To: Design team
Subject: Kick-off, folding GPS camera quadcopter

We need a small folding quadcopter with GPS and a camera for a brand that sells online to first-time pilots. They want to carry it in a bag, film a garden or a beach, and see the picture on their phone. This is a cheap product, at 100,000 a year, so parts and assembly time matter at every step.

Most returns in this class come from snapped blades, arms that flop about and parcels that were dropped. A buyer must be able to change a broken blade at home with a small screwdriver, and swap the battery with no tool. The packed product has to survive a 1 m drop.

Targets:
- Take-off mass under 250 g.
- Folded, with its blades on, it fits a box insert of 250 x 160 x 60 mm.
- The arms stay open in flight at any throttle, and fold and open by hand.
- 0.18 h (just under 11 minutes) of hovering on one charge.
- With a fresh battery, total lift of at least 1.4 times the weight. Each rotor mount takes an upward load of 0.8 N.
- The camera tilts from level to straight down, 90 degrees, on command.
- Control range of 100 m in the open.
- Recharging from a 5 V USB outlet in 3.5 hours or less.
- If a rotor is blocked, all the motors stop.

It flies outdoors in dry weather and light wind, from 0 to 40 °C. It will be set down on tables and paving while switched on, and must not overheat there. Nobody should be able to put the battery in the wrong way up.

Processes, materials and suppliers are open. Show me where the cost goes and which targets are tight.

## Design

**What the flight time and lift ask for**

The pieces add up to about 172 g, and I do the lift sums at that. Leads and solder come on top, so the lift needs some margin. Hovering then takes 0.172 x 9.81 / 4 = 0.42 N from each rotor. For structure I use the brief's 0.8 N at each rotor.

Large, slow rotors save the battery, because ideal hover power is inversely proportional to diameter. The folded size pulls the other way, so the fold comes first.

**Folding long arms past each other**

If the front and rear arms fold in line at one height, each gets only half the distance between the hinges. With hinges 48 mm apart and a pod that reaches 13 mm past the rotor axis, that leaves 11 mm from hinge to rotor, a rotor spacing of about 62 mm and propellers no larger than that. Hovering would take over twice the ideal power of a 134 mm propeller.

I put the front arms 12 mm above the rear ones instead. The beams are 8.5 mm deep, so they pass with 3.5 mm between them. The front arms fold back first, and the rear arms then swing forward underneath. Both turn 125 degrees. Every arm can now be 78 mm long. The rotors stand 144 mm apart fore and aft, and 134 mm propellers leave about 10 mm between their circles.

All four arms are one moulding, 400,000 a year from one design. The root is open at the back, so the leads can leave on either side.

**Turning a 134 mm propeller cheaply**

Brushless motors would need four three-phase controllers, too much for a cheap product. An 8.5 x 20 mm coreless brushed motor of 15,000 rpm/V gives 0.64 mN m per ampere. Driving the rotor directly, it would need 5.6 / 0.64 = 8.8 A to hover, against a steady rating of 2 A.

A 10-tooth nylon pinion and a 60-tooth acetal gear of module 0.3 give 6 to 1. By estimate the rotor then hovers at 5,050 rpm on 1.75 A. At 4.2 V it reaches 6,400 rpm on 2.7 A, and lift rises to 0.42 x (6,400 / 5,050)² = 0.67 N, or 1.6 times the weight. At 3.7 V the ratio is about 1.3.

The 1.5 mm steel rotor shaft runs in two ball bearings with seats 12 mm apart. The motor and bearings share the arm's tower, so one moulding sets the gear centres. The hub bottoms on the shaft's tip, which leaves 0.35 mm of end float and keeps the press force out of the balls.

**Blades that swing, and can be replaced**

Rigid propellers would pass every knock on to the shaft and gears. Each nylon blade turns freely on a hub post, swings out when the rotor spins, and can give way when it strikes something. A link with two screws holds both blades, so a new pair needs only a screwdriver. Two rotors turn each way, which needs two mirrored blades.

**Arms that stay open**

Lift acts along the hinge axis and cannot fold an arm. The rotor's reaction can, with 9 mN m at peak. A sprung acetal plunger in the arm's root drops into a dimple in the lower hinge lug at each end of the swing. With 8 N on a 32 degree flank and friction of 0.2, it holds 8 x tan(43°) x 5.5 = 41 N mm, over four times the need. Friction in its bore adds to that. The dimples lie slightly past the stops, so the plunger draws the arm onto them. A lock button would add pieces and a second action.

Each hinge runs on two posts, one from each body shell, joined by a screw. If the lower post took all the bending, 0.8 x 78 = 62 N mm on a 5.4 mm post with a 3.5 mm screw well gives about 5 MPa, low for ABS.

**Battery, charging and heat**

Hovering takes about 6 A at 3.7 V, or 22 W. A 1,300 mAh cell uses 6 x 0.18 = 1.08 Ah of its charge in the required time. It sits in a flame-retardant PC-ABS case that slides in from the tail onto four pins, two for each pole. A sprung tongue in the lid holds it, and a pinch of the grip frees it. A key under the case admits it only the right way up. The charger is in the rear end of the pack, so a spare pack charges on its own.

The 1.2 W video module lies in the belly on an aluminium spreader over slots. A channel 1.2 mm deep along the belly keeps those slots, and the power button, off the table.

**Camera, boards and aerials**

A 2 g servo turns the camera cradle through two equal gears. A foam pad takes up the play and brakes the cradle with about 4 mN m. A weight of 2 g at the front of the lens, twice the camera's own, would add 0.002 x 9.81 x 8 = 0.16 mN m, and the servo is rated at 10 mN m.

The flight board lies on a tray over the battery. It measures each motor's current, limits it to 2.7 A and stops all four when one is blocked. The GPS module stands on the rear deck over copper foil, away from the motor currents. The control aerial, a 31 mm quarter wave, lies across the nose under plastic.

Motor and lamp leads run inside each arm and wind onto the hinge tube as it folds, out of a slack bow in the body. Plugs for different jobs differ in series or number of pins.

**Processes at 100,000 a year**

Shells, canopy, tray, arms and covers are injection-moulded ABS with walls of 1.0 to 1.2 mm and draft. Hubs, links, blades and pinions are moulded nylon. Main gears, tilt gears and plungers are moulded acetal. The spreader is stamped and the foams are die-cut. Rotor shafts are headed from wire, hardened and ground. Motors, bearings, servo, camera, radio modules, cell, connectors and screws are bought.

**Assembly and repair**

Each arm is finished first, with the hub pressed on over an anvil while the pod is open. The lower shell takes the spreader, button, video module, camera drive, tray and flight board. The arms drop onto their posts, the leads plug in, and the top closes with six screws from below. Blades and battery go on last. Changing an arm means undoing those six screws and two plugs.

**Check against the brief**

- Mass under 250 g: met, about 172 g before leads and solder. The lift target allows 4 x 0.67 / (1.4 x 9.81) = 0.195 kg.
- Folded size: met, about 225 x 140 x 51 mm in 250 x 160 x 60 mm, with both blades of each rotor swung toward the outer end of its arm.
- Arms stay open: met by calculation, 41 N mm against 9. Folding and opening by hand: met, at about 41 / 78 = 0.5 N on the rotor's end, rising to 0.7 N as the lifting plunger takes its spring from 8 to 11 N. The plunger's tip presses the ABS track with 11 / 0.785 = 14 MPa, so wear is to be tested.
- 0.18 h of hovering: to be tested; the sum leaves 17% of the charge at 172 g, and the weight of leads and solder will take some of that.
- Lift of 1.4 times the weight, fresh: 1.6 estimated, to be tested. It sinks to 1.3 at 3.7 V, so climb and wind margin fade during the flight. Lift, hovering time and charging time are the tight targets still to be tested, each with under a fifth in hand by estimate.
- 0.8 N at each rotor: to be tested on the whole arm; the hinge post sees only about 5 MPa.
- Tilt of 90 degrees: met. The cradle is drawn with the full 90 degrees of travel, and the brake and that 2 g weight take 4.2 of the servo's 10 mN m. Nothing stabilises the picture.
- Picture on the phone: sent by 5 GHz Wi-Fi and recorded there, to be tested.
- Range of 100 m: to be tested.
- Charge in 3.5 h: 1.3 / 0.5 = 2.6 h plus the final taper, about 3 h, to be tested.
- Stop when blocked: provided for on the board, to be tested.
- Blade and battery changes: met, with two screws and with none.
- Battery only one way up: met by the key, which stands 1 mm out of the case, where the bay has only 0.3 mm of spare height.
- Heat on a table or paving, and use in light wind and from 0 to 40 °C: to be tested.
- 1 m packed drop: to be tested. With its mass taken at the rotor, a folded arm of about 18 g leaves its detent at 0.041 / (0.018 x 0.078) = 29 m/s², far less than a drop gives. The insert must therefore be moulded pulp, with a wall against the outside of each pod that keeps the arm on its folded stop. The blades that stick out must lie free in hollows behind its rim. This insert isn't in the model yet, and has to be drawn before the drop test.
- Cost: missed. Nothing is priced yet, so I can't show you where it goes. Before tools are ordered, all made and bought parts must be priced at 100,000 a year, starting with the four motors, eight ball bearings, cell, flight board, GPS and video modules, and the assembly must be timed.

design.py (build123d, millimetres) builds the pieces and their assembly, and ends with product, the parts list, where each made piece names the folder of its shop programs. Its other words: bodies: what moves as one, the first standing still; joins: how the copies of a body hold; joints: a tree, each at 0 in the pose drawn; stops: copies that meet at the end of a range; couples: gears, screws, belts and cables; followers: pushed along until they touch; springs: their two ends; cables: drawn only; order: each copy with the way it comes from, and how far; show: about six seconds of the product at work; bends: pressed aside as the other moves; limbs: a latch, tab or flap that bends as part of its piece; yearly: how many are made in a year; spec: the ratings, loads, sizes and flows of such a product; drives: what moves each axis; tools: tool points with their payload; balances: it walks, flies, swims or balances. Part 1 of 3:

FILE: design.py
"""S176 folding GPS camera quadcopter: x forward, y to its left, the belly on z = 0."""
import functools
import math

from build123d import *


# ---- Mouldings and screws
WALL, UPPER_WALL, ARM_WALL, SEAT, RIB = 1.0, 1.1, 1.2, 1.2, 1.0  # body, its upper shell, arms, under a screw's head, ribs
DRAFT, PIN_DRAFT = 1.0, 0.7
BIG, SMALL = 1.7, 1.4  # thread-forming screws
PILOT = {BIG: 1.35, SMALL: 1.1}
CLEAR = {BIG: 1.9, SMALL: 1.6}
HEAD = {BIG: (3.2, 1.41), SMALL: (2.7, 1.16)}
BOSS = {BIG: 3.8, SMALL: 3.2}
FAR, FLANK_REACH = 150, 25  # reach of a cut that goes right through, and of a rib that runs into the body's flank

# ---- Arm: the origin is on the rotor's axis at the top of the beam, x points outward
ARM_LENGTH, ARM_HALF, ARM_DEPTH, ARM_EDGE = 78, 6.3, 8.5, 0.9
BEAM_RIM = ARM_WALL - ARM_DEPTH
RECESS_X, RECESS_LENGTH, RECESS_WIDTH = -43.3, 42, 4.4
TOWER_FROM, TOWER_TO, TOWER_HALF, TOWER_TOP, TOWER_CORNER, TOWER_EDGE = -17.4, 7.2, 6.6, 17.5, 2.6, 0.6
POD_RIM, POD_EDGE = -9, 1.0
POD_PLAN = [(-12.6, 9.3), (-10.8, 11.3), (9.3, 11.3), (11.8, 8.9)]
POD_TIP = 13
POD_ARCH = [(-14, 3.8), (-2, 6.6), (14, 2.4)]
VENT_RADIUS, VENT_LENGTH, VENT_WIDTH = 3.2, 3.2, 1.0
SLIT_X, SLIT_WIDTH, SLIT_FOOT, SLIT_DEPTH = 2.9, 1.3, 11, 4.6
GUARD_SOCKETS, GUARD_SOCKET_D = [(8.7, 0), (1.2, 8.6), (1.2, -8.6)], 1.8
POD_SCREWS, POD_PINS = [(6.8, 8.8), (-9, -8.6)], [(6.8, -8.8), (-9, 8.6)]
COVER_SCREWS, COVER_BORE = [(-65.5, 0), (-23, 0)], 5.9
COVER_SEAT = 0.1 + BEAM_RIM
FOOT_DEPTH, FOOT_TO = 11.5, -6
FOOT_VENTS, POD_VENTS, COVER_VENT_SIZE, ANVIL_D = (-10.3, 2.6, 2), (6, 4), (5.5, 1.3), 3  # centre, pitch, count; radius, count
ROOT_BAND, ROOT_TO, TUBE_D, TUBE_BORE, KEEL_TO, DOUBLER = 2.6, -73, 7.6, 5.6, -42, 0.45  # root of the arm
LENS_HALF, LENS_TOP, LENS_BACK, LENS_PROUD = 8.8, -1.5, 9.55, 0.2
LENS_EAR = (8.6, 7.4, 9.6)  # back, inner and outer side
LEAD_Y, LEAD_GRIP_X, LEAD_GRIP = 4.2, -58, 0.8  # a rib pinches the leads against the flank, in a slot that narrows from this width
LAMP_SIZE, LAMP_Z, LAMP_PADS = (9, 4.4, 0.8), -4.6, 2.8

# ---- Rotor drive. The motor has 15000 rpm a volt and 0.38 ohm; pack, leads and driver add 0.21 ohm for each. A rotor lifts 0.42 N at
# 5050 rpm on 5.6 mN m and 1.75 A. Full throttle lifts 1.6 times the weight at 4.2 V (6400 rpm, 2.7 A) and 1.3 times at 3.7 V
MOTOR_AMPS = 2.7  # the flight board's limit for each motor
MODULE, PINION_TEETH, GEAR_TEETH, SHIFT, BACKLASH, DEDENDUM = 0.3, 10, 60, 0.35, 0.1, 1.4
MOTOR_X = -MODULE * (PINION_TEETH + GEAR_TEETH) / 2
MOTOR_D, MOTOR_LENGTH, MOTOR_FACE, MOTOR_SHAFT_D, MOTOR_SHAFT_OUT = 8.5, 20, -5.2, 1, 4.2
MOTOR_TOP, MOTOR_RIB_FOOT, MOTOR_GRIP, MOTOR_CUP = MOTOR_FACE + MOTOR_LENGTH, -1, 7, 1.8
PINION_Z, PINION_WIDTH, PINION_BORE = -9.1, 3.5, MOTOR_SHAFT_D - 0.03
GEAR_Z, GEAR_WIDTH, GEAR_WEB, GEAR_RIM_D, GEAR_HUB_D, GEAR_HOLE_D, GEAR_HOLE_RADIUS = -8.4, 2.4, 1.0, 15, 3.5, 3, 4.7
SHAFT_D, SHAFT_TOP, SHAFT_NECK_D, SHAFT_NECK, SHAFT_KNURL = 1.5, 23.2, 1.3, 18.2, 5
BEARING_D, BEARING_WIDTH, BEARING_RACE_D = 4, 2, 2.7  # 681X, 1.5 x 4 x 2
BEARING_Z = (3.5, TOWER_TOP - BEARING_WIDTH)
BEARING_TUBE_D, BEARING_SHOULDER_D, NOSE_D = 6.2, 3.4, 2.65
GEAR_GAP = 0.25  # between the gear's hub and the lower bearing, until lift raises the rotor
PRESS, CRUSH = 0.04, 0.08  # interference on a knurl or flat, and on crush ribs

# ---- Propeller, at heights above the beam
PIVOT, HUB_WIDTH, HUB_BOSS_D, HUB_PLATE, HUB_SEAT, HUB_TOP = 6.2, 6.4, 5, 20.3, 22, 24.8
POST_D, POST_PLAY, END_PLAY, HUB_GAP = 3.4, 0.2, 0.1, 0.1
LINK_TOP, LINK_SEAT, LINK_WELL_D, LINK_GROOVE = 27, 26, 4, (1.8, 0.6)
ROOT_D, ROOT_REACH, BLADE_TIP = 6.2, 4.1, 60.8
# distance from the pivot, leading and trailing edge across, their heights, camber, thickness
BLADE_ROWS = [(0.8, 2.2, -2.2, 23.6, 23.4, 0, 1.2), (6.4, 5.7, -5.2, 24.1, 21.7, 0.1, 1.2), (12, 7.5, -7.8, 25, 19.7, 0.6, 1.2), (17.6, 7.7, -9.4, 25.1, 19, 1, 1.15),
              (23.2, 7.3, -9.1, 24.9, 19.1, 1, 1.1), (28.8, 6.9, -8.5, 24.6, 19.3, 0.9, 1.1), (34.4, 6.5, -7.9, 24.3, 19.5, 0.85, 1.05), (40, 6.1, -7.3, 24, 19.7, 0.8, 1),
              (45.6, 5.7, -6.7, 23.7, 19.9, 0.75, 1), (51.2, 5.3, -6.1, 23.4, 20.1, 0.7, 0.95), (56.8, 4.9, -5.5, 23.1, 20.3, 0.65, 0.9), (62.4, 4.5, -4.9, 22.8, 20.5, 0.6, 0.9)]
BLADE_EDGE, BLADE_TIP_RAKE = 0.6, 3
BLADE_SWING = (-103, 113)  # until the blade meets the hub

# ---- Hinges: x and y of the axis, top of the beam, angle when open, the way it opens
FRONT, REAR = (25, 29, 23.5, 53, 1), (-23, 29.5, 11.5, 51, -1)
FOLD = 125
HINGE_PLAY, LUG, HINGE_POST_D, HINGE_POST_RISE, WELL_D = 0.1, 2.8, 5.4, 4.8, 3.5
# outlines about the axis: toward the open side, and outward
FRONT_LUG = [(-12.6, -8.2), (10.4, -8.2), (7.2, 7), (-7.2, 7)]
REAR_LUG = [(-10, -11), (9.6, -11), (6.8, 6.6), (-6.5, 6.6)]
LUG_CORNER, SHOULDER_TOP, SHOULDER_EDGE, SHOULDER_BLEND = 2.6, 34.7, 0.7, 3
SHOULDER_ROOF = [(-9, 36.4), (-3.2, 32.6), (7.6, 30.1)]  # outward from the front hinge, and height
JAMB_OPEN, JAMB_FOLDED, JAMB_INSIDE = 6.3, {FRONT: -9.8, REAR: -7.3}, -12.5
JAMB_KEYS, KEY_HEIGHT = {FRONT: (7.4, 8.5, -7.4, -4.2), REAR: (6.4, 7.5, -7.8, -4.4)}, 1.5

# ---- Detent: a sprung acetal plunger, captive in the arm's root, runs on the lower lug. It presses with 8 N in its seat and 11 N
DETENT_RADIUS, DETENT_BOSS_D, DETENT_BORE, DETENT_FLANK, DETENT_PLAY = 5.5, 5.6, 3.55, 32, 0.15
NOSE_TIP_D, DETENT_NOSE_D, DETENT_COLLAR, DETENT_SPIGOT, DETENT_SPARE = 1, 2.7, 1, (1.9, 1.5), 0.25
DIMPLE_D, DIMPLE_DEPTH, DIMPLE_PAST = 3.1, 0.7, 0.25
SPRING_D, SPRING_WIRE, SPRING_COILS, SPRING_FREE = 3.1, 0.5, 5, 6.2
DETENT_AT = (DETENT_RADIUS - ARM_LENGTH, 0)
DETENT_LIFT = ((DIMPLE_D - NOSE_TIP_D) / 2 - DIMPLE_PAST) * math.tan(math.radians(DETENT_FLANK))
DETENT_TIP = -DETENT_LIFT - ARM_DEPTH - HINGE_PLAY
SPRING_FOOT = BEAM_RIM + DETENT_SPARE + DETENT_COLLAR
SPRING_FITTED = -ARM_WALL - SPRING_FOOT

# ---- Body. Plan: x, then half the width at the keel, the waist and the eave
PLAN = [(-62.8, 15.3, 16.2, 13.9), (-50, 17.2, 18.1, 16.1), (-35, 19.2, 20.1, 18.3), (-12, 20, 22, 20.5), (12, 19.8, 22.6, 21.6),
        (30, 19, 22.5, 21.8), (45, 17, 21.5, 21), (58.5, 15.3, 19.4, 18.8)]
NOSE = (64.7, 11.5, 14.2, 13.8)
TAIL_X, END_LEAN, EAVE_Z, KEEL_EDGE = PLAN[0][0], 0.02, 35, 1.2
REAR_RIM, FRONT_RIM = REAR[2] + HINGE_PLAY, FRONT[2] - ARM_DEPTH - HINGE_PLAY
WAIST = [(-70, REAR_RIM), (-8, REAR_RIM), (0, FRONT_RIM), (70, FRONT_RIM)]
BELLY = [(-64, 16), (-61.8, 9), (-59, 4), (-54, 1.2), (-48, 0), (32, 0), (45, 5.4), (58, 6.2), (68, 8.6)]
LOW_DECK, HIGH_DECK = 27.5, 35
SEAM = [(-70, LOW_DECK), (-18, LOW_DECK), (-10, HIGH_DECK), (33, HIGH_DECK), (43, 33), (53, 29.7), (70, 22.3)]
# canopy: x, half width and height at the foot of the bevel and at the crease, height of the spine
CANOPY_ROWS = [(-65, 13.5, 32.3, 10.1, 36.6, 39.8), (-50, 16.1, 33.3, 12.4, 38.3, 42), (-35, 18.3, 34.2, 14.3, 39.2, 43.3), (-12, 20.4, 36, 16.3, 40.3, 44.4),
               (12, 21.5, 36.4, 17.4, 40.6, 44.4), (28, 21.7, 36.2, 17.6, 40, 43.6), (42, 21.2, 34.4, 17, 37.8, 41), (53, 19.8, 31, 15.5, 33.8, 36.4),
               (60, 18.7, 28.1, 14, 30.4, 32.3), (68, 17.2, 24.6, 12, 26, 27)]
CANOPY_CAMBER = 0.22
CANOPY_TAIL = [(-64.6, 27), (-62.3, 33), (-59.2, 39.5), (-55, 46)]
CANOPY_SCREWS = [(-50, 7.5, 33), (30, 9, HIGH_DECK)]
DECK_WINDOWS = [(-20.5, 0, 15.2), (-11, 26.5, 18.6), (35, 52, 6.5), (35, 46, 11.5), (-59, -46, 3), (-59.5, -54, 10.5)]  # from, to, half width
NOSE_SCREW = (43.5, 15.8)
GUIDE_RIBS, LOCATING_RIBS, LUG_RIBS = (-46, 4), (-46, 4, 37), [(-30.3, 15.6), (-15, 15.6), (33, 16.4)]
BELLY_VENTS, BELLY_VENT_SIZE = (-10, 0, 3.2, 17), (1.4, 17)  # centre, pitch, count
DUCT_HALF, DUCT_HEIGHT, DUCT_WALL = 10.9, 1.2, 1.1  # a channel along the belly keeps the vents and the button off the ground
FLOOR = DUCT_HEIGHT + DUCT_WALL

# ---- Battery
CELL_SIZE, CELL_HEAD, CELL_X = (55, 25, 10), (3, 20, 6), -24.5  # the pouch, and its protection circuit
CELL_BACK, CELL_FRONT = CELL_X - CELL_SIZE[0] / 2, CELL_X + CELL_SIZE[0] / 2
CASE_WALL, CASE_HALF, CASE_FRONT, CASE_BOTTOM, CASE_SPLIT, CASE_TOP = 1.0, 13.8, 15, 7.35, 14, 20.55
CELL_Z = CASE_BOTTOM + CASE_WALL  # taped to the floor, with 1.2 above it to swell into
GRIP_X, GRIP_HALF = TAIL_X - 6, 8.8
PACK_KEY_Y, PACK_KEY = 7, (16, 1.2, 1)
BAY_HALF, BAY_FLOOR, BAY_ROOF, RAIL_Y = 14.05, 7.25, 20.75, 12.4
# the latch lets go at 3.5 N, and is strained by 1% at the end of its travel; its hook has room to swing up behind the tail wall
LATCH_ROOT, LATCH_HALF, LATCH_THICK, LATCH_SLIT, LATCH_HOOK, LATCH_RAMP, LATCH_RIDGE, LATCH_TRAVEL = -45, 6.5, 1.4, 1.1, 1.2, 3, 2.2, 5
LATCH_TIP, LATCH_HOOK_X = GRIP_X + CASE_WALL + LATCH_SLIT + 0.1, TAIL_X + 1.9
PIN_PITCH, PIN_D, PIN_REACH, CONTACT_HALF, CONTACT_LENGTH, CONTACT_HEIGHT, CONTACT_EAR = 2.54, 1, 4, 5.5, 4, 5, 1.5
CONTACT_X, CONTACT_FOOT, SOCKET_BACK = CASE_FRONT + 0.3 + CONTACT_LENGTH / 2, CASE_SPLIT - 2, CASE_FRONT - 5.7
USB_X, USB_SIZE, USB_MOUTH = GRIP_X + 0.4, (5, 7.5, 2.5), (3.6, 6.9, 1.85)  # USB Micro-B
CHARGER_Z, CHARGER_THICK, CHARGER_FILLET = CASE_SPLIT - 2.05, 0.8, 0.6
CHARGER_TOP = CHARGER_Z + CHARGER_THICK
CHARGER_PLAN = [(GRIP_X + 1.2, 7.4), (TAIL_X + 1.3, 7.4), (TAIL_X + 1.3, 12.4), (CELL_BACK - 1.5, 12.4)]
CHARGER_PADS, CHARGE_LAMP = [(CELL_BACK - 3, y) for y in (7.2, 3.6, 0.8)], (GRIP_X + 3.6, 5.9)
CASE_SCREWS, CASE_TOWER_D, CASE_PILOT = [(-57.6, 10.3, CHARGER_Z), (10.3, 10.3, CASE_SPLIT - 0.8)], 5.3, 5  # x, y, top of the seat
FOAM_CORNER = 1.5

# ---- Tray, boards and button
TRAY_FROM, TRAY_TO, TRAY_TOP, TRAY_SKIRT = -38, 37.3, BAY_ROOF + WALL, (-29, 13, 15)
TRAY_SINK, TRAY_WELL_D = 1.6, 3.7  # the front screws' heads lie in wells, clear of the lamp sockets' legs under the flight board
TRAY_SCREWS = [(-34, 16.1, BAY_ROOF), (30, 13.6, BAY_ROOF - TRAY_SINK)]  # x, y, top of the post
TRAY_WINDOWS, TRAY_WINDOW_SIZE = (-13.5, 0, 15, 11.2, 3, 2), (13.2, 9.4)  # centre, pitches, counts
BOARD_X, BOARD_Z, BOARD_SIZE, BOARD_CORNER = 13, 24.5, (54, 32, 0.8), 2
BOARD_TOP = BOARD_Z + BOARD_SIZE[2]
BOARD_SCREWS = [(x, y) for x in (-11, 35.5) for y in (-13, 13)]
ZH, EH = (1.5, 3.5, 4.5, 5.6), (2.5, 3.8, 6, 8.1)  # JST series of 1 A and 3 A: pitch, width, height, height with the plug
# series and number of pins, no two alike; then x, y and turn of each socket
SOCKETS = {"motor": (EH, 2, [(22.8, 13.2, 0), (22.8, -13.2, 180), (0.8, 13.2, 0), (0.8, -13.2, 180)]),
           "lamp": (ZH, 2, [(30.1, 13.2, 0), (30.1, -13.2, 180), (-6.3, 13.2, 0), (-6.3, -13.2, 180)]),
           "video": (ZH, 4, [(11.5, -13.2, 180)]), "servo": (ZH, 3, [(11.5, 13.2, 0)]), "gps": (ZH, 6, [(-11, 0, 90)])}
BAROMETER, BARO_FOAM, BARO_WINDOW = (35.3, 5), (7, 7, 2), 4
COAX_AT, COAX_BASE, COAX_D, COAX_HEIGHT, COAX_MATED = (-10.8, -8.35), (2.6, 2.6, 0.35), 2, 1.25, 2.4  # U.FL
GPS_X, GPS_Z, GPS_SIZE, GPS_HOLES, PATCH_SIZE = -33, 30.5, (22, 22, 0.8), 18.4, (15, 15, 4)
FOIL_SIZE = (22, 13, 0.1)
VIDEO_X, VIDEO_SIZE, TAPE_SIZE = 6.5, (26, 22, 0.8), (24, 20, 0.2)
SPREADER_X, SPREADER_SIZE, SPREADER_CORNER, SPREADER_PIN_D = -4.5, (48, 22, 0.3), 2, 1.5
SPREADER_PINS = [(BELLY_VENTS[0] - k * BELLY_VENTS[2], 0) for k in (0.5, 4.5)]
VIDEO_Z = FLOOR + SPREADER_SIZE[2] + TAPE_SIZE[2]
ANTENNA_D, ANTENNA_LENGTH, ANTENNA_AT, RAIL_NOTCH = 3, 27, (-4, 15.4), (-0.8, 2.8)  # half a wave at 5.5 GHz
WHIP_D, WHIP_LENGTH, WHIP_X = 1.6, 31, 54.5  # a quarter wave at 2.44 GHz, across the nose
BUTTON_AT, BUTTON_D, BUTTON_FLANGE_D, BUTTON_PROUD, BUTTON_TIP_D, BUTTON_GAP = (24.7, -7.3), 6, 7.6, 0.3, 1.6, 0.4
BUTTON_SEAT, BUTTON_COLLAR_D, BUTTON_OVER = FLOOR + 1, 8.6, 0.3
SWITCH_SIZE, PLUNGER_D, PLUNGER_OUT, SWITCH_TRAVEL = (4.2, 3.2, 1.8), 1.6, 0.7, 0.15  # PTS810
CUSHION_SIZE, CUSHION_WINDOW, CUSHION_FITTED = (8, 8, 3), 4.4, 2.2
BUTTON_TOP, BUTTON_TRAVEL = BOARD_Z - SWITCH_SIZE[2] - PLUNGER_OUT - BUTTON_GAP, BUTTON_GAP + SWITCH_TRAVEL

# ---- Camera
CAMERA_X, CAMERA_Z, TILT = 55, FRONT_RIM, 90
CRADLE_RADIUS, CRADLE_FRONT, CRADLE_HALF, CRADLE_CORNER, CRADLE_WALL, CRADLE_PIN_D, CRADLE_PINS = 7.2, 7, 7.5, 3, 1.1, 1.3, [(3.3, 5.35), (3.3, -5.35)]
PEG_D, PEG_TO, PEG_PLAY, DRIVE_D, DRIVE_FLAT = 4, 9.5, 0.1, 3, 0.9
CHEEK_Y, BAY_BACK, WINDOW_TOP = 7.8, 47.3, 22.7
HOLDER_SIZE, HOLDER_BACK, BARREL_D, LENS_D, LENS_FROM, LENS_TO = (4.5, 8.5, 8.5), -3.5, 7, 8, 5, 7.8  # M7 lens
TILT_MODULE, TILT_TEETH, TILT_WIDTH, TILT_BACKLASH = 0.5, 26, 2.5, 0.05
TILT_PAD = (10, 4, 2.5)  # foam between servo and cradle: its 1 N takes up the play of both, and brakes the cradle with 4 mN m
SERVO_X = CAMERA_X - TILT_MODULE * TILT_TEETH
SERVO_LENGTH, SERVO_THICK, SERVO_FROM, SERVO_TO = 16, 8, -7.8, 9.2
SERVO_FRONT = SERVO_X + SERVO_THICK / 2
SERVO_BACK = SERVO_FRONT - SERVO_LENGTH

# ---- The four arms: name, hinge, side, blade hand, angle of the hub, swing of its two blades
ARMS = [("front left", FRONT, 1, "A", 139, (51, 83)), ("front right", FRONT, -1, "B", 60, (-14, 3)),
        ("rear left", REAR, 1, "B", 155, (41, 1)), ("rear right", REAR, -1, "A", 135, (-6, 8))]

ADD, CUT, KEEP = Mode.ADD, Mode.SUBTRACT, Mode.INTERSECT
ON = (Align.CENTER, Align.CENTER, Align.MIN)


# ---------------------------------------------------------------- shapes that many pieces use
def slope(degrees):
    return math.tan(math.radians(degrees))


def polar(radius, degrees):
    return radius * math.cos(math.radians(degrees)), radius * math.sin(math.radians(degrees))


def height(profile, x):
    (x0, z0), (x1, z1) = next(pair for pair in zip(profile, profile[1:]) if x <= pair[1][0])
    return z0 + (z1 - z0) * (x - x0) / (x1 - x0)


def shifted(points, by, closed=True):
    """The line through the points, moved to its left."""
    ways = [(Vector(b) - Vector(a)).normalized() for a, b in zip(points, points[1:] + points[:1])]
    out = []
    for k, point in enumerate(points):
        before = ways[k - 1] if closed or k else ways[0]
        after = ways[k] if closed or k < len(points) - 1 else before
        step = (before + after) * (by / (1 + before.dot(after)))
        out.append((point[0] - step.Y, point[1] + step.X))
    return out


def anticlockwise(points):
    return points if sum(a[0] * b[1] - a[1] * b[0] for a, b in zip(points, points[1:] + points[:1])) > 0 else points[::-1]


def box(x0, x1, y0, y1):
    return [(x0, y0), (x1, y0), (x1, y1), (x0, y1)]


def outline(points, z, inset=0, corner=0):
    wire = Wire.make_polygon([(x, y, z) for x, y in shifted(anticlockwise(points), inset)])
    return Face(wire).fillet_2d(corner - inset, wire.vertices()).outer_wire() if corner > inset and corner else wire


def drafted(points, z0, z1, corner=0, draft=DRAFT, inset=0):
    """A prism with this outline at z0, which narrows toward z1; a negative draft widens it."""
    return Solid.make_loft([outline(points, z0, inset, corner), outline(points, z1, inset + slope(draft) * abs(z1 - z0), corner)], ruled=True)


def peg(at, d, z0, z1, draft=PIN_DRAFT):
    """A round boss or core pin of diameter d at z0, which narrows toward z1."""
    base, length = Plane((at[0], at[1], z0), x_dir=(1, 0, 0), z_dir=(0, 0, 1 if z1 > z0 else -1)), abs(z1 - z0)
    return Solid.make_cone(d / 2, d / 2 - slope(draft) * length, length, base) if draft else Solid.make_cylinder(d / 2, length, base)


def post(at, d, z0, z1, draft=PIN_DRAFT, edge=0.3):
    """A peg with a lead-in chamfer at its tip."""
    shoulder = z1 - math.copysign(edge, z1 - z0)
    return peg(at, d, z0, shoulder, draft) + peg(at, d - 2 * slope(draft) * abs(shoulder - z0), shoulder, z1, 45)


def pilot(at, screw, z0, z1):
    """A blind pilot hole from its mouth at z0; it has its size where the screw grips."""
    return peg(at, PILOT[screw] + 0.06, z0, z1)


def lead_in(at, d, z, way, size=0.3):
    """The chamfer at the mouth of a bore that runs from z in the direction way."""
    return peg(at, d + 2 * size, z, z + way * 1.5 * size, 45)


def beside(profile, side, by=0):
    """All that lies above (1) or below (-1) a line of the side view."""
    line = shifted(profile, by, closed=False)
    points = [(-FAR, line[0][1]), *line, (FAR, line[-1][1]), (FAR, side * FAR), (-FAR, side * FAR)]
    return Solid.extrude(Face(Wire.make_polygon([(x, -FAR, z) for x, z in points])), (0, 2 * FAR, 0))


def both(*solids):
    return [copy for solid in solids for copy in (solid, solid.mirror(Plane.XZ))]


def gear_outline(module, teeth, shift=0, backlash=0):
    """Involute teeth of 20 degrees; one tooth points along +x."""
    pitch = module * teeth / 2
    base, tip, root = pitch * math.cos(math.radians(20)), pitch + module * (1 + shift), pitch - module * (DEDENDUM - shift)
    involute = lambda r: math.sqrt(max((r / base) ** 2 - 1, 0)) - math.acos(min(base / r, 1))
    thick = module * (math.pi / 2 + 2 * shift * slope(20)) - backlash
    half = lambda r: math.degrees(thick / 2 / pitch + involute(pitch) - involute(r))
    radii, edges = (root, (root + 1.4 * tip) / 2.4, tip), []
    for k in range(teeth):
        middle = k * 360 / teeth
        rising = [polar(r, middle - half(r)) for r in radii]
        falling = [polar(r, middle + half(r)) for r in radii[::-1]]
        edges += [Edge.make_three_point_arc(*rising), Edge.make_line(rising[2], falling[0]), Edge.make_three_point_arc(*falling),
                  Edge.make_line(falling[2], polar(root, middle + 360 / teeth - half(root)))]
    return Face(Wire(edges))


# ---------------------------------------------------------------- body
def plan(z, column, inset=0):
    """The outline at height z, of the wall that runs from the waist to the keel (1) or the eave (3)."""
    def half(row):
        waist = height(WAIST, row[0])
        return row[2] + (row[column] - row[2]) * (z - waist) / ((0 if column == 1 else EAVE_Z) - waist) - inset
    end = 1.25 * inset + END_LEAN * (FRONT_RIM - z if column == 1 else z - REAR_RIM)
    flank = [(row[0] + end * (row is PLAN[0]) - 0.4 * end * (row is PLAN[-1]), half(row), z) for row in PLAN]
    nose = (NOSE[0] - end, half(NOSE) + 0.6 * inset, z)
    other, spacing = lambda p: (p[0], -p[1], z), [row[0] for row in PLAN]
    return Wire([Edge.make_spline([other(p) for p in flank], parameters=spacing), Edge.make_line(other(flank[-1]), other(nose)), Edge.make_line(other(nose), nose),
                 Edge.make_line(nose, flank[-1]), Edge.make_spline(flank[::-1], parameters=[-x for x in spacing[::-1]]), Edge.make_line(flank[0], other(flank[0]))])


@functools.cache
def lower_hull(inset=0):
    keel = inset * 1.4 + KEEL_EDGE * (1 - inset / 2)
    walls = Solid.make_loft([plan(-1, 1, inset + keel + 1), plan(keel, 1, inset), plan(FRONT_RIM + 3, 1, inset)], ruled=True)
    duct = drafted(box(TAIL_X - 8, NOSE[0], -DUCT_HALF - inset, DUCT_HALF + inset), DUCT_HEIGHT + inset * DUCT_WALL / WALL, -2, draft=-3)
    return (walls & beside(BELLY, 1, inset)) - duct


@functools.cache
def upper_walls(inset=0):
    return Solid.make_loft([plan(REAR_RIM - 2, 3, inset), plan(EAVE_Z + 12, 3, inset)], ruled=True)


@functools.cache
def upper_hull(inset=0):
    return upper_walls(inset) & beside(SEAM, -1, -inset)


@functools.cache
def canopy_hull(inset=0):
    sections = []
    for k, (x, foot_y, foot_z, crease_y, crease_z, spine) in enumerate(CANOPY_ROWS):
        before, after = CANOPY_ROWS[max(k - 1, 0)], CANOPY_ROWS[min(k + 1, len(CANOPY_ROWS) - 1)]
        drop = inset * (math.hypot(1, (after[5] - before[5]) / (after[0] - before[0])) - 1)
        skirt = (2 * foot_y - crease_y + 2, foot_z - (crease_z - foot_z) * (1 + 2 / (foot_y - crease_y)))
        crown = (crease_y / 2, (crease_z + spine) / 2 + CANOPY_CAMBER * (spine - crease_z))
        left = [(x, y, z - drop) for y, z in shifted([skirt, (crease_y, crease_z), crown, (0, spine)], inset, closed=False)]
        left[3] = (x, 0, left[3][2])
        left.insert(0, (x, left[0][1], REAR_RIM))
        right = [(x, -y, z) for _, y, z in left]
        sections.append(Wire([Edge.make_line(right[0], left[0]), Edge.make_line(*left[:2]), Edge.make_line(*left[1:3]), Edge.make_three_point_arc(*left[2:]),
                              Edge.make_three_point_arc(*right[:1:-1]), Edge.make_line(right[2], right[1]), Edge.make_line(right[1], right[0])]))
    return Solid.make_loft(sections) & upper_walls(inset) & beside(CANOPY_TAIL, -1, -inset)


def about(hinge, points):
    """Points given about a hinge's axis, on the left side of the body."""
    return [(hinge[0] + hinge[4] * p, hinge[1] + q) for p, q in points]


def lug_levels(hinge):
    """The faces of the lower and the upper lug, and where their posts meet."""
    low = hinge[2] - ARM_DEPTH - HINGE_PLAY
    return low, hinge[2] + HINGE_PLAY, low + HINGE_POST_RISE


def lug(hinge, z0, z1, inset=0):
    """A hinge lug, rounded at its tip; it narrows from z0 toward z1."""
    points = FRONT_LUG if hinge is FRONT else REAR_LUG
    wires = []
    for z, by in ((z0, inset), (z1, inset + slope(DRAFT) * abs(z1 - z0))):
        face = Face(outline(about(hinge, points), z, by))
        wires.append(face.fillet_2d(LUG_CORNER - by, face.vertices().sort_by(Axis.Y)[-2:]).outer_wire())
    return Solid.make_loft(wires, ruled=True)


def swing_room(hinge):
    """Where the arm swings in its shoulder; the two jambs are its stops."""
    def on_side(angle, side, p):
        (u, v), (a, b) = polar(ARM_HALF + 0.02, angle + 90 * side), polar(1, angle)
        return p, v + b * (p - u) / a
    opened, folded = hinge[3], hinge[3] + FOLD
    points = [(JAMB_FOLDED[hinge], JAMB_INSIDE), (JAMB_OPEN, JAMB_INSIDE), on_side(opened, -1, JAMB_OPEN), on_side(opened, -1, 13), (13, 12), (-14, 12),
              on_side(folded, 1, -14), on_side(folded, 1, JAMB_FOLDED[hinge])]
    low, high, _ = lug_levels(hinge)
    if hinge is FRONT:
        return drafted(about(hinge, points), low - 0.5, high, draft=PIN_DRAFT, inset=-0.02)
    return drafted(about(hinge, points), low, high + 0.5, draft=-PIN_DRAFT)


def jamb_keys(play=0):
    """Keys on the lower shell, which tie the jamb of each open stop to the other lug."""
    return both(*[drafted(about(hinge, box(*JAMB_KEYS[hinge])), rim, rim + KEY_HEIGHT + play, draft=PIN_DRAFT, inset=-play) for hinge, rim in ((FRONT, FRONT_RIM), (REAR, REAR_RIM))])


def dimples(hinge):
    """Two seats for the detent plunger, just past the ends of the swing, so that it draws the arm onto its stop."""
    low, past = lug_levels(hinge)[0], math.degrees(DIMPLE_PAST / DETENT_RADIUS)
    return [peg(at, DIMPLE_D, low, low - DIMPLE_DEPTH, 90 - DETENT_FLANK) for at in about(hinge, [polar(DETENT_RADIUS, a) for a in (hinge[3] - past, hinge[3] + FOLD + past)])]


def screw_seats():
    """Where the heads of the six body screws bear, on the left side: x, y, z."""
    return [(*hinge[:2], lug_levels(hinge)[2] - SEAT) for hinge in (FRONT, REAR)] + [(*NOSE_SCREW, FRONT_RIM - SEAT)]


def screw_wells():
    return both(*[peg(seat, WELL_D - 0.1, seat[2], seat[2] - 12, -PIN_DRAFT) for seat in screw_seats()])


def battery_mouth(side):
    """The opening in the tail of the lower (-1) or upper (1) shell."""
    z0, z1 = (BAY_FLOOR, REAR_RIM + 1) if side < 0 else (BAY_ROOF, REAR_RIM - 1)
    return drafted(box(TAIL_X - 8, TAIL_X + 6, -BAY_HALF, BAY_HALF), z0, z1, draft=-PIN_DRAFT)


def key_notch():
    """Lets the pack's key into the bay, the right way up only."""
    half = PACK_KEY[1] / 2 + 0.3
    return rib(TAIL_X - 8, TAIL_X + 6, PACK_KEY_Y - half, PACK_KEY_Y + half, CASE_BOTTOM - PACK_KEY[2] - 0.3, BAY_FLOOR + 1)


def camera_bay(grow=0):
    return drafted(box(BAY_BACK, NOSE[0] + 8, -CHEEK_Y, CHEEK_Y), FRONT_RIM, -1, draft=-PIN_DRAFT, inset=-grow)


def camera_window():
    return drafted(box(BAY_BACK, NOSE[0] + 8, -CHEEK_Y - 0.1, CHEEK_Y + 0.1), FRONT_RIM - 1, WINDOW_TOP, draft=PIN_DRAFT)


def peg_bearings():
    return Solid.make_cylinder((PEG_D + PEG_PLAY) / 2, 2 * PEG_TO, Plane((CAMERA_X, -PEG_TO, CAMERA_Z), x_dir=(1, 0, 0), z_dir=(0, 1, 0)))


def rib(x0, x1, y0, y1, top, foot=0):
    """A rib that has this outline at its free edge, and thickens toward its foot."""
    return drafted(box(x0, x1, y0, y1), top, foot, draft=-PIN_DRAFT)


def make_lower_shell():
    half_rib, servo_floor = RIB / 2, CAMERA_Z - SERVO_THICK / 2
    with BuildPart() as inside:  # ribs, posts and wells
        add(both(rib(TAIL_X + 3, CASE_FRONT + 1, RAIL_Y - half_rib, RAIL_Y + half_rib, BAY_FLOOR)))
        add(both(rib(CASE_FRONT + 0.05, CASE_FRONT + 1.2, RAIL_Y - 0.7, RAIL_Y + 1.6, REAR_RIM)))
        add(rib(*RAIL_NOTCH, RAIL_Y - 2, RAIL_Y + 2, VIDEO_Z, BAY_FLOOR + 1), mode=CUT)
        add([peg(BUTTON_AT, BUTTON_COLLAR_D, BUTTON_SEAT, 0, -PIN_DRAFT), *[post(at, SPREADER_PIN_D, FLOOR - WALL / 2, FLOOR + 1, edge=0.2) for at in SPREADER_PINS]])
        add(both(*[rib(x - half_rib, x + half_rib, BAY_HALF + 0.1, FLANK_REACH, REAR_RIM - 0.5) for x in GUIDE_RIBS]))
        for x, y, _ in TRAY_SCREWS:
            add(both(peg((x, y), BOSS[BIG] - 0.3, BAY_ROOF, 0, -PIN_DRAFT), rib(x - 0.7, x + 0.7, y, FLANK_REACH, REAR_RIM - 0.5)))
        add(both(peg(NOSE_SCREW, HINGE_POST_D, FRONT_RIM, 0, -PIN_DRAFT), rib(NOSE_SCREW[0] - 2, NOSE_SCREW[0] + 2, NOSE_SCREW[1], FLANK_REACH, FRONT_RIM - 1)))
        add(rib(SERVO_BACK - 1.2, SERVO_BACK - 0.05, SERVO_FROM - 1.2, SERVO_TO + 1.2, CAMERA_Z - 1))
        add(rib(SERVO_BACK - 0.5, BAY_BACK, SERVO_FROM - 1.2, SERVO_FROM - 0.1, CAMERA_Z - 1))
        add(rib(SERVO_BACK - 0.9, SERVO_BACK + 1.5, SERVO_TO + 0.1, TRAY_SCREWS[1][1], CAMERA_Z - 1))
        add([rib(SERVO_BACK - 0.5, BAY_BACK, y - half_rib, y + half_rib, servo_floor) for y in (-3.5, 6)])
        add(camera_bay(RIB))
        add(rib(CAMERA_X - 3, CAMERA_X + 1, PEG_TO + TILT_WIDTH + 0.3, PEG_TO + TILT_WIDTH + 0.3 + RIB, CAMERA_Z - 1))  # keeps the tilt gear on
        add(lower_hull(WALL / 2) + drafted(box(-40, 40, -BAY_HALF - 4.2, BAY_HALF + 4.2), REAR_RIM - 1, BAY_ROOF + 1, draft=0), mode=KEEP)
    with BuildPart() as shell:
        add(lower_hull())
        add(both(lug(FRONT, FRONT_RIM, FRONT_RIM - LUG), lug(REAR, REAR_RIM, 0)))
        add(lower_hull(WALL), mode=CUT)
        add(beside(WAIST, -1), mode=KEEP)
        add(inside.part)
        add(locating_tabs())
        add([*both(swing_room(REAR)), battery_mouth(-1), key_notch(), camera_bay(), peg_bearings()], mode=CUT)
        for hinge in (FRONT, REAR):
            low, _, meet = lug_levels(hinge)
            add(both(post(hinge, HINGE_POST_D, low, meet)))
            add(both(*dimples(hinge)), mode=CUT)
        add(jamb_keys())
        add(screw_wells(), mode=CUT)
        add(both(*[peg(seat, CLEAR[BIG], seat[2], seat[2] + SEAT, 0) for seat in screw_seats()]), mode=CUT)
        add(both(peg(TRAY_SCREWS[1], BOSS[BIG], TRAY_SCREWS[1][2], TRAY_TOP, 0)), mode=CUT)  # the tray's cups stand on the front posts
        add(both(*[pilot((x, y), BIG, z, z - 8) for x, y, z in TRAY_SCREWS]), mode=CUT)
        with BuildSketch():  # vents and the button's hole
            with Locations(BELLY_VENTS[:2]), GridLocations(BELLY_VENTS[2], 0, BELLY_VENTS[3], 1):
                SlotOverall(BELLY_VENT_SIZE[1], BELLY_VENT_SIZE[0], rotation=90)
            with Locations(BUTTON_AT):
                Circle(BUTTON_D / 2 + 0.15)
        extrude(amount=BUTTON_SEAT, mode=CUT)
    return shell.part


def locating_tabs():
    """Ribs on the lower shell's wall, which rise inside the upper shell's rim."""
    tabs = []
    for x in LOCATING_RIBS:
        rim = height(WAIST, x)
        inner = height([(row[0], row[2]) for row in PLAN], x) - WALL
        tab = rib(x - 0.6, x + 0.6, inner - 2, inner - 0.3, rim + 1.4)
        web = rib(x - 0.6, x + 0.6, inner - 1, inner + 1, rim - 0.3)
        tabs += both((tab + web) & lower_hull(WALL / 2))
    return tabs


def under_arc(points, to=None):
    """All that lies under an arc through three points (y, z), and under a level line from its end on."""
    a, b, c = [(-FAR, y, z) for y, z in points]
    rest = [c, *[(-FAR, to, c[2])] * bool(to), (-FAR, to or c[1], 0), (-FAR, a[1], 0), a]
    return Solid.extrude(Face(Wire([Edge.make_three_point_arc(a, b, c), *[Edge.make_line(*pair) for pair in zip(rest, rest[1:])]])), (2 * FAR, 0, 0))


def front_shoulder(inset=0):
    """Its roof sweeps down from the eave in a hollow curve, and has a rounded edge."""
    with BuildPart() as shoulder:
        add(lug(FRONT, FRONT_RIM, EAVE_Z + 10, inset))
        add(under_arc(shifted([(FRONT[1] + q, z) for q, z in SHOULDER_ROOF], -inset, closed=False)), mode=KEEP)
        if not inset:
            fillet(shoulder.faces().sort_by(Axis.Z)[-1].edges().sort_by(Axis.Y)[1:], SHOULDER_EDGE)
        add(beside([(0, SHOULDER_TOP), (FAR / 2, SHOULDER_TOP)], -1, -inset), mode=KEEP)
    return shoulder.part


def rear_shoulder():
    """The upper lug of a rear hinge, with a rounded edge and a blend into the flank."""
    top, waist = REAR_RIM + LUG, [(row[0], row[2]) for row in PLAN]
    flank = height(waist, REAR[0]) - 0.7 * WALL
    lean = math.degrees(math.atan(height(waist, REAR[0] + 1) - height(waist, REAR[0])))
    blend = [(flank + SHOULDER_BLEND + y, top + SHOULDER_BLEND + z) for y, z in (polar(SHOULDER_BLEND, a) for a in (200, 235, 270))]
    with BuildPart() as shoulder:
        add(lug(REAR, REAR_RIM, top + SHOULDER_BLEND))
        add(under_arc(blend, FAR).rotate(Axis((REAR[0], flank, 0), (0, 0, 1)), lean), mode=KEEP)
        fillet(shoulder.edges().filter_by(lambda edge: edge.bounding_box().min.Z > top - 0.01).sort_by(Axis.Y)[1:], SHOULDER_EDGE)
    return shoulder.part


def shoulder_hollow():
    """The room under the roof of a front shoulder."""
    low = lug_levels(FRONT)[1]
    clear = drafted(about(FRONT, box(JAMB_FOLDED[FRONT] + 0.1, JAMB_OPEN - 0.1, -6.3, 8)), low - 0.5, HIGH_DECK)
    return front_shoulder(UPPER_WALL) & clear


def shoulder_post():
    """The stem of a front hinge's upper post, braced to the shoulder's walls by ribs."""
    foot, half = lug_levels(FRONT)[1], UPPER_WALL / 2
    ribs = [drafted(about(FRONT, box(*reach)), foot + 0.1, HIGH_DECK, draft=-PIN_DRAFT) for reach in ((JAMB_FOLDED[FRONT] - 1, JAMB_OPEN + 1, -half, half), (-half, half, -8, 8))]
    ribs.append(drafted(about(FRONT, box(0, JAMB_OPEN + 3, -half, half)), foot + 0.1, HIGH_DECK, draft=-PIN_DRAFT).rotate(Axis((*FRONT[:2], 0), (0, 0, 1)), FRONT[3] - 90))  # in line with the stop's force
    return (peg(FRONT, TUBE_D - 1, foot, HIGH_DECK, -PIN_DRAFT) + ribs) & front_shoulder(WALL / 2)


def gps_screws():
    return [(GPS_X + GPS_HOLES / 2 * a, GPS_HOLES / 2 * b) for a in (-1, 1) for b in (-1, 1)]


def shell_pilots():
    """Pilot holes for the body screws."""
    ends = (SHOULDER_ROOF[2][1] - 0.4, REAR_RIM + LUG - SEAT, FRONT_RIM + 9)
    return both(*[pilot(seat, BIG, seat[2] + SEAT, end) for seat, end in zip(screw_seats(), ends)])


def whip_height():
    """The axis of the control aerial, which lies on the sloping deck."""
    return height(shifted(SEAM, WHIP_D / 2, closed=False), WHIP_X)


def make_upper_shell():
    with BuildPart() as inside:  # camera cheeks, nose posts and ribs behind the lugs
        add(both(rib(BAY_BACK + 1, NOSE[0], CHEEK_Y + 0.1, CHEEK_Y + 1.4, FRONT_RIM, HIGH_DECK), peg(NOSE_SCREW, BOSS[BIG] - 0.3, FRONT_RIM, HIGH_DECK, -PIN_DRAFT)))
        add(both(*[rib(x - 0.6, x + 0.6, y, FLANK_REACH, height(WAIST, x) + 0.1, HIGH_DECK) for x, y in LUG_RIBS]))
        add(upper_hull(WALL / 2), mode=KEEP)
    with BuildPart() as shell:
        add(upper_hull())
        add(both(front_shoulder(), rear_shoulder()))
        add(upper_hull(UPPER_WALL), mode=CUT)
        add(beside(WAIST, 1), mode=KEEP)
        add(inside.part)
        add([*both(swing_room(FRONT), shoulder_hollow()), battery_mouth(1), camera_window(), peg_bearings()], mode=CUT)
        for hinge in (FRONT, REAR):
            _, high, meet = lug_levels(hinge)
            add(both(post(hinge, HINGE_POST_D, high, meet)))
        add(both(shoulder_post()))
        add(shell_pilots() + jamb_keys(0.1), mode=CUT)
        add([peg(at, BOSS[SMALL], GPS_Z, LOW_DECK, -PIN_DRAFT) for at in gps_screws()])
        add([peg(at, PILOT[SMALL], GPS_Z, LOW_DECK - UPPER_WALL, 0) for at in gps_screws()], mode=CUT)
        add(both(peg(CANOPY_SCREWS[0], BOSS[BIG] + 2.2, CANOPY_SCREWS[0][2], LOW_DECK - WALL / 2, -PIN_DRAFT)))
        add(canopy_wells() + both(*[peg((x, y), CLEAR[BIG], z, z - UPPER_WALL, 0) for x, y, z in CANOPY_SCREWS]), mode=CUT)
        add(both(*[peg((x, y), BOSS[BIG] + 2.2, z, z + 1) - peg((x, y), BOSS[BIG] + 0.2, z, z + 1, 0) for x, y, z in CANOPY_SCREWS]))
        add(rib(WHIP_X + WHIP_D / 2 + 0.05, WHIP_X + WHIP_D / 2 + 0.05 + RIB, -8, 8, whip_height() + 0.3, height(SEAM, WHIP_X + WHIP_D) - WALL / 2))  # the aerial lies against it
        add(deck_windows(), mode=CUT)
    return shell.part


def canopy_wells():
    """The rear canopy screws go up inside two towers on the low deck."""
    return both(peg(CANOPY_SCREWS[0], WELL_D + 0.2, CANOPY_SCREWS[0][2] - UPPER_WALL, LOW_DECK - 2 * WALL, -PIN_DRAFT))


def deck_windows():
    return [drafted(box(x0, x1, -half, half), LOW_DECK - 2, HIGH_DECK + 1, 2) for x0, x1, half in DECK_WINDOWS]


def make_canopy():
    with BuildPart() as bosses:
        add(both(*[peg((x, y), BOSS[BIG], z, EAVE_Z + 10, -PIN_DRAFT) for x, y, z in CANOPY_SCREWS]))
        add(canopy_hull(WALL / 2), mode=KEEP)
        add(both(*[pilot((x, y), BIG, z, z + 6.2) for x, y, z in CANOPY_SCREWS]), mode=CUT)
    with BuildPart() as canopy:
        add(canopy_hull())
        add(canopy_hull(WALL), mode=CUT)
        add(beside(SEAM, 1), mode=KEEP)
        add(bosses.part)
    return canopy.part


def contact_room():
    """The contact block slides down into this; it fits closely at its foot, beside the pins."""
    back, front, ear = CONTACT_X - CONTACT_LENGTH / 2, CONTACT_X + CONTACT_LENGTH / 2 + 0.03, CONTACT_HALF + CONTACT_EAR + 0.1
    return [rib(back - PIN_REACH - 0.6, front - 1, -CONTACT_HALF - 0.1, CONTACT_HALF + 0.1, CONTACT_FOOT, TRAY_TOP + 1), rib(CONTACT_X - 0.03, front, -ear, ear, CONTACT_FOOT, TRAY_TOP + 1)]


def tray_wells():
    """The front tray screws go down inside two cups."""
    x, y, z = TRAY_SCREWS[1]
    return both(peg((x, y), TRAY_WELL_D, z + WALL, TRAY_TOP + 1, -PIN_DRAFT))


def make_tray():
    (rear_x, rear_y, _), (front_x, front_y, front_z) = TRAY_SCREWS
    cup = TRAY_WELL_D + 2 * WALL
    half, pocket, stop = BAY_HALF + WALL + 0.2, CONTACT_HALF + CONTACT_EAR + 0.1 + RIB, BAY_ROOF - CUSHION_FITTED + BUTTON_TRAVEL + BUTTON_OVER
    with BuildPart() as tray:
        with BuildSketch(Plane.XY.offset(BAY_ROOF)):
            with Locations(((TRAY_FROM + TRAY_TO) / 2, 0)):
                RectangleRounded(TRAY_TO - TRAY_FROM, 2 * half, 2)
            with Locations((rear_x, 0)):
                SlotCenterToCenter(2 * rear_y, BOSS[BIG] + 0.2, rotation=90)
            with Locations((front_x, 0)):
                SlotCenterToCenter(2 * front_y, cup, rotation=90)
            with Locations(TRAY_WINDOWS[:2]), GridLocations(*TRAY_WINDOWS[2:]):
                Rectangle(*TRAY_WINDOW_SIZE, mode=CUT)
        extrude(amount=WALL)
        add(both(peg((front_x, front_y), cup, BAY_ROOF, front_z)))
        add(tray_wells() + both(*[peg((x, y), CLEAR[BIG], z, z + WALL, 0) for x, y, z in TRAY_SCREWS]), mode=CUT)
        add(both(drafted(box(*TRAY_SKIRT[:2], BAY_HALF, half), BAY_ROOF, TRAY_SKIRT[2])))
        add(rib(CONTACT_X - RIB - 0.05, CONTACT_X + CONTACT_LENGTH / 2 + RIB + 0.05, -pocket, pocket, CONTACT_FOOT + 0.5, BAY_ROOF))  # takes the pack's push and pull off the board
        add(contact_room(), mode=CUT)
        add([rib(SERVO_BACK + 2, TRAY_TO - 1, y - 0.5, y + 0.5, CAMERA_Z + SERVO_THICK / 2, BAY_ROOF) for y in (-6, 6)])
        add([peg(at, BOSS[SMALL], BOARD_Z, TRAY_TOP, -PIN_DRAFT) for at in BOARD_SCREWS])
        add([peg(at, PILOT[SMALL], BOARD_Z, BAY_ROOF, 0) for at in BOARD_SCREWS], mode=CUT)
        add(peg(BUTTON_AT, CUSHION_WINDOW - 0.2, BAY_ROOF, stop))  # stops the button just after the switch has closed
        add([peg(BUTTON_AT, BUTTON_TIP_D + 0.2, TRAY_TOP, stop, 0), lead_in(BUTTON_AT, BUTTON_TIP_D + 0.2, TRAY_TOP, -1)], mode=CUT)
    return tray.part


def make_power_button():
    reach, seat = BUTTON_FLANGE_D / 2 - 0.4, BAY_ROOF - CUSHION_FITTED
    with BuildPart() as button:
        add(peg((0, 0), BUTTON_D, BUTTON_SEAT, DUCT_HEIGHT - BUTTON_PROUD))
        add(peg((0, 0), BUTTON_FLANGE_D, BUTTON_SEAT, BUTTON_SEAT + WALL))
        add([rib(-reach, reach, -0.6, 0.6, seat, BUTTON_SEAT + WALL).rotate(Axis.Z, turn) for turn in (0, 90)])
        add(post((0, 0), BUTTON_TIP_D, seat, BUTTON_TOP, 0, 0.2))
    return button.part


# ---------------------------------------------------------------- arm
def beam_outline(z, inset, to=TOWER_FROM + 3):
    half = ARM_HALF - inset
    a, b, c, d = (-ARM_LENGTH, -half, z), (to, -half, z), (to, half, z), (-ARM_LENGTH, half, z)
    return Wire([Edge.make_line(a, b), Edge.make_line(b, c), Edge.make_line(c, d), Edge.make_three_point_arc(d, (-ARM_LENGTH - half, 0, z), a)])


def pod_outline(z, inset):
    points = shifted([(x, -y) for x, y in POD_PLAN] + [(POD_TIP, 0)] + POD_PLAN[::-1], inset)
    points = [(x, y, z) for x, y in points]
    lines = [Edge.make_line(a, b) for k, (a, b) in enumerate(zip(points, points[1:] + points[:1])) if k not in (3, 4)]
    return Wire([*lines[:3], Edge.make_three_point_arc(*points[3:6]), *lines[3:]])

def pod(inset=0):
    top, foot = TOWER_TOP / 2, POD_RIM - bool(inset)
    with BuildPart() as part:
        with BuildSketch(Plane.XZ):
            with BuildLine():
                arch = ThreePointArc(*[(x, z - inset) for x, z in POD_ARCH])
                Polyline(arch @ 1, (POD_ARCH[2][0], foot - 1), (POD_ARCH[0][0], foot - 1), arch @ 0)
            make_face()
        extrude(amount=2 * POD_TIP, both=True)
        add(Solid.make_loft([pod_outline(z, inset + slope(DRAFT) * (z - POD_RIM)) for z in (foot, top)], ruled=True), mode=KEEP)
        if inset < ARM_WALL:
            chamfer(part.faces().sort_by(Axis.Z)[-1].edges(), POD_EDGE - inset)
    return part.part


def tower(inset=0):
    points, edge = box(TOWER_FROM, TOWER_TO, -TOWER_HALF, TOWER_HALF), TOWER_EDGE * (inset < ARM_WALL)
    levels = [(POD_RIM - bool(inset), 0), (TOWER_TOP - inset - edge, 0)] + [(TOWER_TOP - inset, edge)] * bool(edge)
    return Solid.make_loft([outline(points, z, inset + by + slope(DRAFT) * (z - POD_RIM), TOWER_CORNER) for z, by in levels], ruled=True)


def recess(grow=0):
    with BuildPart() as part:
        for z, by in ((0, 0), (-ARM_WALL - grow, 0.25)):
            with BuildSketch(Plane.XY.offset(z)), Locations((RECESS_X, 0)):
                SlotOverall(RECESS_LENGTH + 2 * (grow - by), RECESS_WIDTH + 2 * (grow - by))
        loft(ruled=True)
    return part.part


def lens_notch():
    return drafted(box(LENS_BACK + 0.5, POD_TIP + 4, -LENS_HALF, LENS_HALF), LENS_TOP, POD_RIM - 1, draft=-PIN_DRAFT)


def root_window():
    """The root is open behind its tube, for the leads."""
    return drafted(box(-ARM_LENGTH - 10, -ARM_LENGTH - 0.5, -10, 10), -ROOT_BAND, POD_RIM - 1, draft=-PIN_DRAFT)


@functools.cache
def arm_room():
    inner = ARM_HALF - ARM_WALL + slope(DRAFT) * (BEAM_RIM - POD_RIM + 1)
    with BuildPart() as room:
        add(drafted(box(-ARM_LENGTH - 2, TOWER_FROM + 4, -inner, inner), POD_RIM - 1, -ARM_WALL))
        add([recess(ARM_WALL), drafted(box(-ARM_LENGTH - 3, ROOT_TO, -ARM_HALF, ARM_HALF), -ROOT_BAND, 0, draft=-DRAFT)], mode=CUT)
        add([tower(ARM_WALL), pod(ARM_WALL), lens_notch(), root_window()])
    return room.part


def make_arm():
    motor, hinge, roof = (MOTOR_X, 0), (-ARM_LENGTH, 0), TOWER_TOP - ARM_WALL / 2
    lean, flank = slope(DRAFT) * (-ARM_EDGE - BEAM_RIM), ARM_HALF - ARM_WALL - DOUBLER
    with BuildPart() as ribs:  # the motor's crush ribs and the bearing tube
        add(rib(MOTOR_X - 0.5, MOTOR_X + 0.5, -5.5, 5.5, MOTOR_RIB_FOOT, roof))
        add(both(rib(TOWER_FROM + 0.9, MOTOR_X, 1.3, 2.2, MOTOR_RIB_FOOT, roof)))
        add(rib(MOTOR_X, -2, -0.5, 0.5, BEARING_Z[0] + 0.5, roof))
        add([peg(motor, MOTOR_D - CRUSH, MOTOR_TOP - MOTOR_GRIP, MOTOR_TOP, 0), peg(motor, MOTOR_D - CRUSH, MOTOR_TOP, roof, 2)], mode=CUT)
        add([peg(motor, MOTOR_D - CRUSH, MOTOR_TOP - MOTOR_GRIP, MOTOR_RIB_FOOT, -PIN_DRAFT), lead_in(motor, MOTOR_D + 0.2, MOTOR_RIB_FOOT, 1)], mode=CUT)
        add([peg(motor, 3, MOTOR_TOP, roof), peg((0, 0), BEARING_TUBE_D, BEARING_Z[0], roof, -PIN_DRAFT)])
    with BuildPart() as bosses:  # for the gear cover, and behind the lamp
        add([peg(at, BOSS[SMALL], POD_RIM, TOWER_TOP / 2, -PIN_DRAFT) for at in POD_SCREWS + POD_PINS])
        add([rib(x - 1.4 - 2 * (x < 0), x + 1.4, *sorted((y, y * 1.3)), POD_RIM, TOWER_TOP / 2) for x, y in POD_SCREWS + POD_PINS])
        add(both(rib(LENS_BACK - 2.4, LENS_BACK - 0.1, 3.3, 4.3, LAMP_Z - 0.6, TOWER_TOP / 2)))
        add(pod(ARM_WALL / 2), mode=KEEP)
    with BuildPart() as arm:
        add(Solid.make_loft([beam_outline(BEAM_RIM, 0), beam_outline(-ARM_EDGE, lean), beam_outline(0, lean + ARM_EDGE)], ruled=True))
        add([tower(), pod()])
        add([arm_room(), recess()], mode=CUT)
        add([ribs.part, bosses.part, peg(hinge, TUBE_D, BEAM_RIM, -ARM_WALL, -PIN_DRAFT), peg(DETENT_AT, DETENT_BOSS_D, BEAM_RIM, -ARM_WALL, -PIN_DRAFT)])
        add(rib(DETENT_AT[0], KEEL_TO, -RIB / 2, RIB / 2, COVER_SEAT + 1.1, -ARM_WALL) - recess())  # a keel, and thicker flanks toward the root
        add(both(rib(1.5 - ARM_LENGTH, KEEL_TO, flank, ARM_HALF - ARM_WALL / 2, BEAM_RIM, -ARM_WALL)))
        add([peg(at, BOSS[SMALL], COVER_SEAT + 1, -ARM_WALL / 2, -PIN_DRAFT) - recess() for at in COVER_SCREWS])
        add([pilot(at, SMALL, COVER_SEAT + 1, -2 * ARM_WALL) for at in COVER_SCREWS], mode=CUT)
        add([pilot(at, SMALL, POD_RIM, POD_RIM + 6) for at in POD_SCREWS] + [peg(at, PILOT[SMALL] + 0.2, POD_RIM, POD_RIM + 4) for at in POD_PINS], mode=CUT)
        add(rib(LEAD_GRIP_X - RIB / 2, LEAD_GRIP_X + RIB / 2, LEAD_GRIP - flank, flank - LEAD_GRIP, COVER_SEAT + 0.5, -ARM_WALL) - recess())
        for mouth, way in ((0, -1), (BEAM_RIM, 1)):
            add([peg(hinge, TUBE_BORE, mouth, BEAM_RIM / 2), lead_in(hinge, TUBE_BORE, mouth, way)], mode=CUT)
        add(peg(DETENT_AT, DETENT_BORE, BEAM_RIM, -ARM_WALL), mode=CUT)
        add(bearing_bores(), mode=CUT)
        with BuildSketch(Plane.XY.offset(TOWER_TOP)), Locations(motor), PolarLocations(VENT_RADIUS, 4, 45):
            SlotOverall(VENT_LENGTH, VENT_WIDTH, rotation=90)
        extrude(amount=-ARM_WALL, mode=CUT)
        add(both(*[rib(x - SLIT_WIDTH / 2, x + SLIT_WIDTH / 2, SLIT_DEPTH, 8, SLIT_FOOT, TOWER_TOP + 1) for x in (MOTOR_X - SLIT_X, MOTOR_X + SLIT_X)]), mode=CUT)
        add(rib(TOWER_FROM - 1, MOTOR_X - SLIT_DEPTH - 0.2, -SLIT_WIDTH / 2, SLIT_WIDTH / 2, SLIT_FOOT, TOWER_TOP + 1), mode=CUT)
        add([peg(at, GUARD_SOCKET_D, 2, TOWER_TOP / 2, 0) for at in GUARD_SOCKETS], mode=CUT)
    return arm.part


def bearing_seat(z):
    """A bore with six flats, which crush onto the outer ring."""
    flats = [polar((BEARING_D - CRUSH) / math.sqrt(3), 60 * k) for k in range(6)]
    return peg((0, 0), BEARING_D + 0.2, z, z + BEARING_WIDTH, 0) & drafted(flats, z, z + BEARING_WIDTH, draft=0)


def bearing_bores():
    low, high = BEARING_Z
    return [bearing_seat(low), bearing_seat(high), peg((0, 0), BEARING_SHOULDER_D, low, high),
            lead_in((0, 0), BEARING_D - CRUSH, low, 1, 0.25), lead_in((0, 0), BEARING_D - CRUSH, TOWER_TOP, -1, 0.25)]


def make_wire_cover():  # its round end is the arm's thrust face on the lower lug, and keeps the detent plunger in
    end, lip, half = TOWER_FROM - 0.2, ARM_HALF - ARM_WALL - 0.1, ARM_HALF - 0.05
    with BuildPart() as cover:
        with BuildSketch(Plane.XY.offset(BEAM_RIM)):
            with Locations(((end - ARM_LENGTH) / 2, 0)):
                Rectangle(end + ARM_LENGTH, 2 * half)
            with Locations((-ARM_LENGTH, 0)):
                Circle(half)
        extrude(amount=-ARM_WALL)
        chamfer(cover.edges().group_by(Axis.Z)[0].sort_by(Axis.X)[:-1], 0.5)
        add([peg((-ARM_LENGTH, 0), COVER_BORE, BEAM_RIM, -ARM_DEPTH, 0), peg(DETENT_AT, DETENT_NOSE_D + DETENT_PLAY, BEAM_RIM, -ARM_DEPTH, 0)], mode=CUT)
        add(both(drafted(box(KEEL_TO + 2, end - 4, lip - 1, lip), BEAM_RIM, BEAM_RIM + 1)))
        add([peg(at, HEAD[SMALL][0] + 2.3, BEAM_RIM, COVER_SEAT + 1) for at in COVER_SCREWS])
        with Locations(*[Plane((x, y, -ARM_DEPTH), z_dir=(0, 0, -1)) for x, y in COVER_SCREWS]):
            CounterBoreHole(CLEAR[SMALL] / 2, HEAD[SMALL][0] / 2 + 0.15, COVER_SEAT + ARM_DEPTH)
    return cover.part


def foot(inset=0):
    return drafted(box(TOWER_FROM, FOOT_TO, -TOWER_HALF, TOWER_HALF), POD_RIM, inset - FOOT_DEPTH, TOWER_CORNER, 8, inset)


def make_detent_spring():
    with BuildPart() as spring:
        Cylinder(SPRING_D / 2, SPRING_FITTED, align=ON)
        Hole(SPRING_D / 2 - SPRING_WIRE)
    return spring.part


def make_detent_plunger():
    nose, collar, spigot = DETENT_NOSE_D / 2, (DETENT_BORE - DETENT_PLAY) / 2, DETENT_SPIGOT[0] / 2
    cone, under, top = DETENT_TIP + (nose - NOSE_TIP_D / 2) * slope(DETENT_FLANK), SPRING_FOOT - DETENT_COLLAR, SPRING_FOOT + DETENT_SPIGOT[1]
    with BuildPart() as plunger:
        with BuildSketch(Plane.XZ):
            Polygon((0, DETENT_TIP), (NOSE_TIP_D / 2, DETENT_TIP), (nose, cone), (nose, under), (collar, under), (collar, SPRING_FOOT),
                    (spigot, SPRING_FOOT), (spigot, top - 0.3), (spigot - 0.3, top), (0, top), align=None)
        revolve(axis=Axis.Z)
    return plunger.part
